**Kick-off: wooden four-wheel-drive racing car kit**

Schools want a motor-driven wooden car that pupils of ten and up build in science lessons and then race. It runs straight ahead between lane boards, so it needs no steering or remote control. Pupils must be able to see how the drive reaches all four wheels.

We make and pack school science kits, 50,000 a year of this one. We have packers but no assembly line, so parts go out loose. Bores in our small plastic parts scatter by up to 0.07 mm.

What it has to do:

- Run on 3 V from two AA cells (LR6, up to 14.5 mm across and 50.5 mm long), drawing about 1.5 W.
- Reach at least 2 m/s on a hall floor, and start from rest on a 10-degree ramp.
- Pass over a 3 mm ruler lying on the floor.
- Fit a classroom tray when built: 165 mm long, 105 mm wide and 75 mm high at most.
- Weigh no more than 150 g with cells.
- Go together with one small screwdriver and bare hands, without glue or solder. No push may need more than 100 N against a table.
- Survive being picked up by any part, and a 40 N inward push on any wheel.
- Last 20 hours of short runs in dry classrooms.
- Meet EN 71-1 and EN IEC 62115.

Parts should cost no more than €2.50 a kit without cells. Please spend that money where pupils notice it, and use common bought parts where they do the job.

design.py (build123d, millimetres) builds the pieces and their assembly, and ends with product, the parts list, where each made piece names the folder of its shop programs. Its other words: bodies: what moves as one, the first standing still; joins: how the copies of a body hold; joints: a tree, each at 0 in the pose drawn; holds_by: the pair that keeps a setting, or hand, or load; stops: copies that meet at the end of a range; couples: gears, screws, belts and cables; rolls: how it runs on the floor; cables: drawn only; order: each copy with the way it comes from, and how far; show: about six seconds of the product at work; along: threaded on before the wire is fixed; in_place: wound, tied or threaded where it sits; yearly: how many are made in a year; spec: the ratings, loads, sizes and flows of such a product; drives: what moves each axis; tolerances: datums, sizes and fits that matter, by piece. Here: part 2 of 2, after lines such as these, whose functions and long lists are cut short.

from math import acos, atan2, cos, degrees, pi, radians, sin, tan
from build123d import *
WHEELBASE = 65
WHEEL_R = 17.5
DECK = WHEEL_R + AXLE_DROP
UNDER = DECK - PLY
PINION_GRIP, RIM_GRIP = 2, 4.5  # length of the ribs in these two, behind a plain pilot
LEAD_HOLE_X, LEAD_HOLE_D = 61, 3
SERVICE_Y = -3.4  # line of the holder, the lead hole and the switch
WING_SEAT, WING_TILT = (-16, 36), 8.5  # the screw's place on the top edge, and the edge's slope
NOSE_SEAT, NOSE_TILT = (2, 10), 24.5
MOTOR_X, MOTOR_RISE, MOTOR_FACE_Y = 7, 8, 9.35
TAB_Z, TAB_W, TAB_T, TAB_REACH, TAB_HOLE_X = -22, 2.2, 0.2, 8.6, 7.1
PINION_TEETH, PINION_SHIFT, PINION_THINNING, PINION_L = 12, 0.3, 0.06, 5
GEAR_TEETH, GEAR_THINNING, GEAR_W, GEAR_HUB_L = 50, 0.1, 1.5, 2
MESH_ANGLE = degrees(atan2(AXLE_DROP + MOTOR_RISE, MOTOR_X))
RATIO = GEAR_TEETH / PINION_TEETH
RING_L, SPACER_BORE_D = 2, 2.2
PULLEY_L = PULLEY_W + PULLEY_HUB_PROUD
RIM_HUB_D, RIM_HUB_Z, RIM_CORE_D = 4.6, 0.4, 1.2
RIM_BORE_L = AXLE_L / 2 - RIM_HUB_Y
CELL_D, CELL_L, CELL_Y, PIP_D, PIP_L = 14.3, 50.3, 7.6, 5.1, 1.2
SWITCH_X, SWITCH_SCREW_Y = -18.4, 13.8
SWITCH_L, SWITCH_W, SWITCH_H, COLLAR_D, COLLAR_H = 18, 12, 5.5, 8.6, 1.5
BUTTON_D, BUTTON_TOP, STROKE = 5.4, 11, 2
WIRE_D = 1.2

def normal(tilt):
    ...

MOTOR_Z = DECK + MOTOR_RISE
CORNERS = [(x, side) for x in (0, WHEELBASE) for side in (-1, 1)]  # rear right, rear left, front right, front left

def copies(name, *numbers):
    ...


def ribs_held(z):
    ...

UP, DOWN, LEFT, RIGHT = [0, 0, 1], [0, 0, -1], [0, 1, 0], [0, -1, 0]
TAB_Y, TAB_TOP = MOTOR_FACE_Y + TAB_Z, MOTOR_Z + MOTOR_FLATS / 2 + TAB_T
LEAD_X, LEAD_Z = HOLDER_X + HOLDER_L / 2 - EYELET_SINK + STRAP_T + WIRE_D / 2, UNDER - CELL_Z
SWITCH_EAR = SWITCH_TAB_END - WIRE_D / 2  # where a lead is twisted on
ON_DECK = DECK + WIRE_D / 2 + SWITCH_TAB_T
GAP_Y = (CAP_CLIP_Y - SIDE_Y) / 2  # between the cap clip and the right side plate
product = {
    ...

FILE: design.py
    "bodies": {
        "frame": ["Chassis-1"],
        "rear axle": ["Axle-1", "Axle gear-1", "Pulley-1", "Retaining ring-1", "Spacer-1", *copies("Wheel rim", 1, 2), *copies("Tyre", 1, 2)],
        "front axle": ["Axle-2", "Pulley-2", "Retaining ring-2", "Spacer-2", *copies("Wheel rim", 3, 4), *copies("Tyre", 3, 4)],
        "rotor": ["Motor rotor-1", "Pinion-1"],
        "button": ["Switch button-1"],
    },
    "joins": [
        ["Pinion-1", "Motor rotor-1", "press"],
        ["Axle gear-1", "Axle-1", "press"],
        *[[f"{name}-{n}", f"Axle-{n}", "press"] for name in ("Pulley", "Retaining ring") for n in (1, 2)],
        *[[f"Wheel rim-{n}", f"Axle-{(n + 1) // 2}", "press"] for n in (1, 2, 3, 4)],
        *[[f"Tyre-{n}", f"Wheel rim-{n}", "snap"] for n in (1, 2, 3, 4)],
        *[[f"AA cell-{n}", "Battery holder-1", "snap"] for n in (1, 2)],
    ],
    "joints": [
        {"name": "rear wheels", "type": "hinge", "on": "frame", "moves": "rear axle", "at": [0, 0, WHEEL_R], "axis": LEFT},
        {"name": "front wheels", "type": "hinge", "on": "frame", "moves": "front axle", "at": [WHEELBASE, 0, WHEEL_R], "axis": LEFT},
        {"name": "motor", "type": "hinge", "on": "frame", "moves": "rotor", "at": [MOTOR_X, 0, MOTOR_Z], "axis": LEFT},
        # The switch's own spring and latch, which aren't drawn, return the button and keep the contact shut
        {"name": "button", "type": "slide", "on": "frame", "moves": "button", "at": [SWITCH_X, SERVICE_Y, DECK + SWITCH_H], "axis": DOWN, "range": [0, STROKE],
         "holds_by": ["Switch button-1", "Switch body-1"]},
    ],
    "stops": [{"joint": "button", "at": at, "between": ["Switch button-1", "Switch body-1"]} for at in (0, STROKE)],
    "couples": [
        {"follows": "motor", "drive": "rear wheels", "ratio": -RATIO, "between": ["Pinion-1", "Axle gear-1"]},
        {"follows": "front wheels", "drive": "rear wheels", "between": ["Pulley-2", "Pulley-1"], "belt": "Belt-1"},
    ],
    # The motor's 0.6 mN m at 7000 rpm and 2.6 mN m at stall reach the axle through 50:12 at 90%.
    "drives": [{"joint": "rear wheels", "by": ["Motor can-1", "Motor rotor-1"], "rated": 0.0022, "peak": 0.0097, "speed": 10000}],
    "rolls": {"along": [1, 0, 0], "wheels": [["rear wheels", "Tyre-1"], ["rear wheels", "Tyre-2"], ["front wheels", "Tyre-3"], ["front wheels", "Tyre-4"]],
              "driven_by": "rear wheels"},
    # One rail: 3 V from two AA cells in series, 0.5 A running and 1.5 A at stall. There is no board, sensor or fuse.
    # Plus: red lead from the holder to the right switch tab, red link from the left switch tab to the rearward motor tab.
    # Minus: black lead from the forward motor tab to the holder. The switch is the only stop, and cuts the motor.
    # The stripped ends are twisted through the tabs, and the spare length lies under the nose; neither is drawn
    "cables": [
        {"d": WIRE_D, "finish": "#c8222c plastic", "through": [
            ["frame", [LEAD_X, SERVICE_Y + CELL_Y, LEAD_Z], [0.2, -1, 0]],
            ["frame", [LEAD_HOLE_X, SERVICE_Y + WIRE_D / 2, UNDER - 1], UP],
            ["frame", [LEAD_HOLE_X, SERVICE_Y + WIRE_D / 2, DECK], UP],
            ["frame", [54.5, -2, DECK + 6], [-1, 0, 0]],
            ["frame", [28, -13, ON_DECK + 1], [-1, -0.6, 0]],
            ["frame", [17, GAP_Y, ON_DECK + 1], [-1, 0, 0]],
            ["frame", [-3, GAP_Y, ON_DECK + 1], [-1, 0, 0]],
            ["frame", [SWITCH_X + 2, GAP_Y, ON_DECK], [-1, 0, 0]]]},
        {"d": WIRE_D, "finish": "#c8222c plastic", "through": [
            ["frame", [SWITCH_X + 2, SERVICE_Y + SWITCH_EAR, ON_DECK], [1, 0, 0]],
            ["frame", [-8, 4, DECK + 2], [0, -1, 0]],
            ["frame", [-9.5, -5, DECK + 2.5], [-0.1, -1, 0.1]],
            ["frame", [-10, -12, DECK + 9.5], [0.1, -0.1, 1]],
            ["frame", [MOTOR_X - TAB_HOLE_X, TAB_Y, TAB_TOP + WIRE_D / 2], [1, 0, -0.1]]]},
        {"d": WIRE_D, "finish": "black plastic", "through": [
            ["frame", [LEAD_X, SERVICE_Y - CELL_Y, LEAD_Z], [0.2, 1, 0]],
            ["frame", [LEAD_HOLE_X, SERVICE_Y - WIRE_D / 2, UNDER - 1], UP],
            ["frame", [LEAD_HOLE_X, SERVICE_Y - WIRE_D / 2, DECK + 1], UP],
            ["frame", [54, -7, DECK + 7.5], [-1, -0.4, 0.1]],
            ["frame", [32, -17.5, DECK + 8], [-1, -0.3, -0.1]],
            ["frame", [18, GAP_Y, DECK + 5.5], [-1, 0, -0.2]],
            ["frame", [MOTOR_X, GAP_Y, DECK + 4], [-1, 0, 0]],
            ["frame", [-4, GAP_Y, DECK + 4], [-1, 0, 0]],
            ["frame", [-12, -16, DECK + 11], [0, 0.3, 1]],
            ["frame", [3, -13, DECK + 21.5], [1, 0.1, 0]],
            ["frame", [MOTOR_X + TAB_HOLE_X, TAB_Y, TAB_TOP + TAB_T], [0.5, 0, -1]]]},
    ],
    "order": [
        {"put": ["Chassis-1"]},
        {"group": "motor set", "steps": [
            {"put": ["Motor can-1", "Motor end cap-1", "Motor brush holder-1", "Motor rotor-1", *copies("Motor magnet", 1, 2), *copies("Motor terminal", 1, 2)]},
            {"put": ["Cap clip-1"], "from": RIGHT, "travel": 10},
            {"put": ["Shaft clip-1"], "from": LEFT, "travel": 15},
            {"put": ["Pinion-1"], "from": LEFT, "travel": 10}]},
        {"put": ["@motor set"], "from": UP, "travel": 20},
        {"put": copies("Long screw", 1, 2, 3), "from": DOWN, "travel": 15},
        {"put": ["Battery holder-1", "Holder strap-1", *copies("Holder contact", 1, 2), *copies("Holder spring", 1, 2)], "from": DOWN, "travel": 20},
        {"put": copies("Short screw", 1, 2), "from": DOWN, "travel": 25},
        {"put": ["Switch body-1", "Switch button-1", *copies("Switch terminal", 1, 2)], "from": UP, "travel": 25},
        {"put": copies("Short screw", 3, 4), "from": UP, "travel": 25},
        {"put": copies("Rear side plate", 1, 2) + copies("Front side plate", 1, 2), "from": UP, "travel": 30},
        {"put": copies("Long screw", *range(4, 12)), "from": DOWN, "travel": 25},
        {"put": ["Nose-1"], "from": normal(NOSE_TILT), "travel": 25},
        {"put": copies("Long screw", 12, 13), "from": normal(NOSE_TILT), "travel": 15},
        {"put": ["Wing-1"], "from": normal(WING_TILT), "travel": 20},
        {"put": copies("Long screw", 14, 15), "from": normal(WING_TILT), "travel": 15},
        *[{"group": f"wheel {n}", "steps": [{"put": [f"Wheel rim-{n}"]}, {"put": [f"Tyre-{n}"], "from": [0, -side, 0], "travel": 20}]}
          for n, (x, side) in enumerate(CORNERS, 1)],
        # On the table: the rod into its right wheel as far as the seat, the pulley down onto the wheel's hub, the ring onto the pulley
        *[{"group": f"axle set {n}", "steps": [
            {"put": [f"@wheel {2 * n - 1}"]},
            {"put": [f"Axle-{n}"], "from": LEFT, "travel": 20},
            {"put": [f"Pulley-{n}"], "from": LEFT, "travel": 70},
            {"put": [f"Retaining ring-{n}"], "from": LEFT, "travel": 70}]} for n in (1, 2)],
        {"put": ["@axle set 2"], "from": RIGHT, "travel": 75},
        # The gear is held with its hub on the left lug, and the rod pushed through until its ring meets the right lug: that sets the gear.
        {"put": ["Axle gear-1"], "from": [-cos(radians(MESH_ANGLE)), 0, -sin(radians(MESH_ANGLE))], "travel": 30},
        {"put": ["@axle set 1"], "from": RIGHT, "travel": 75},
        {"put": copies("Spacer", 1, 2), "from": LEFT, "travel": 20},
        *[{"put": [f"@wheel {n}"], "from": LEFT, "travel": 20} for n in (2, 4)],  # squeezed home against the right wheel, which spares the wood
        {"put": ["Belt-1"], "in_place": "opened"},  # an endless band, drawn over the right wheels and left stretched by a third on the pulleys
        {"put": copies("AA cell", 1, 2), "from": DOWN, "travel": 25},
    ],
    "show": [
        {"move": {"button": STROKE}, "seconds": 0.5},
        {"move": {"button": 0}, "seconds": 0.3},
        {"move": {"rear wheels": 1080}, "seconds": 4.5, "steady": True},
        {"move": {"button": STROKE}, "seconds": 0.4},
        {"move": {"button": 0}, "seconds": 0.3},
    ],
    "tolerances": {
        "Pinion": ribs_held(PINION_L - PINION_GRIP / 2),
        "Axle gear": ribs_held(GEAR_W),
        "Pulley": ribs_held(PULLEY_L / 2),
        "Retaining ring": ribs_held(RING_L / 2),
        "Wheel rim": ribs_held(RIM_HUB_Z + RIM_BORE_L - RIM_GRIP / 2),
    },
    "spec": {"size": [147, 91, 66], "grams": 125, "volts": 3, "watts": 1.5, "use": "toy"},
}
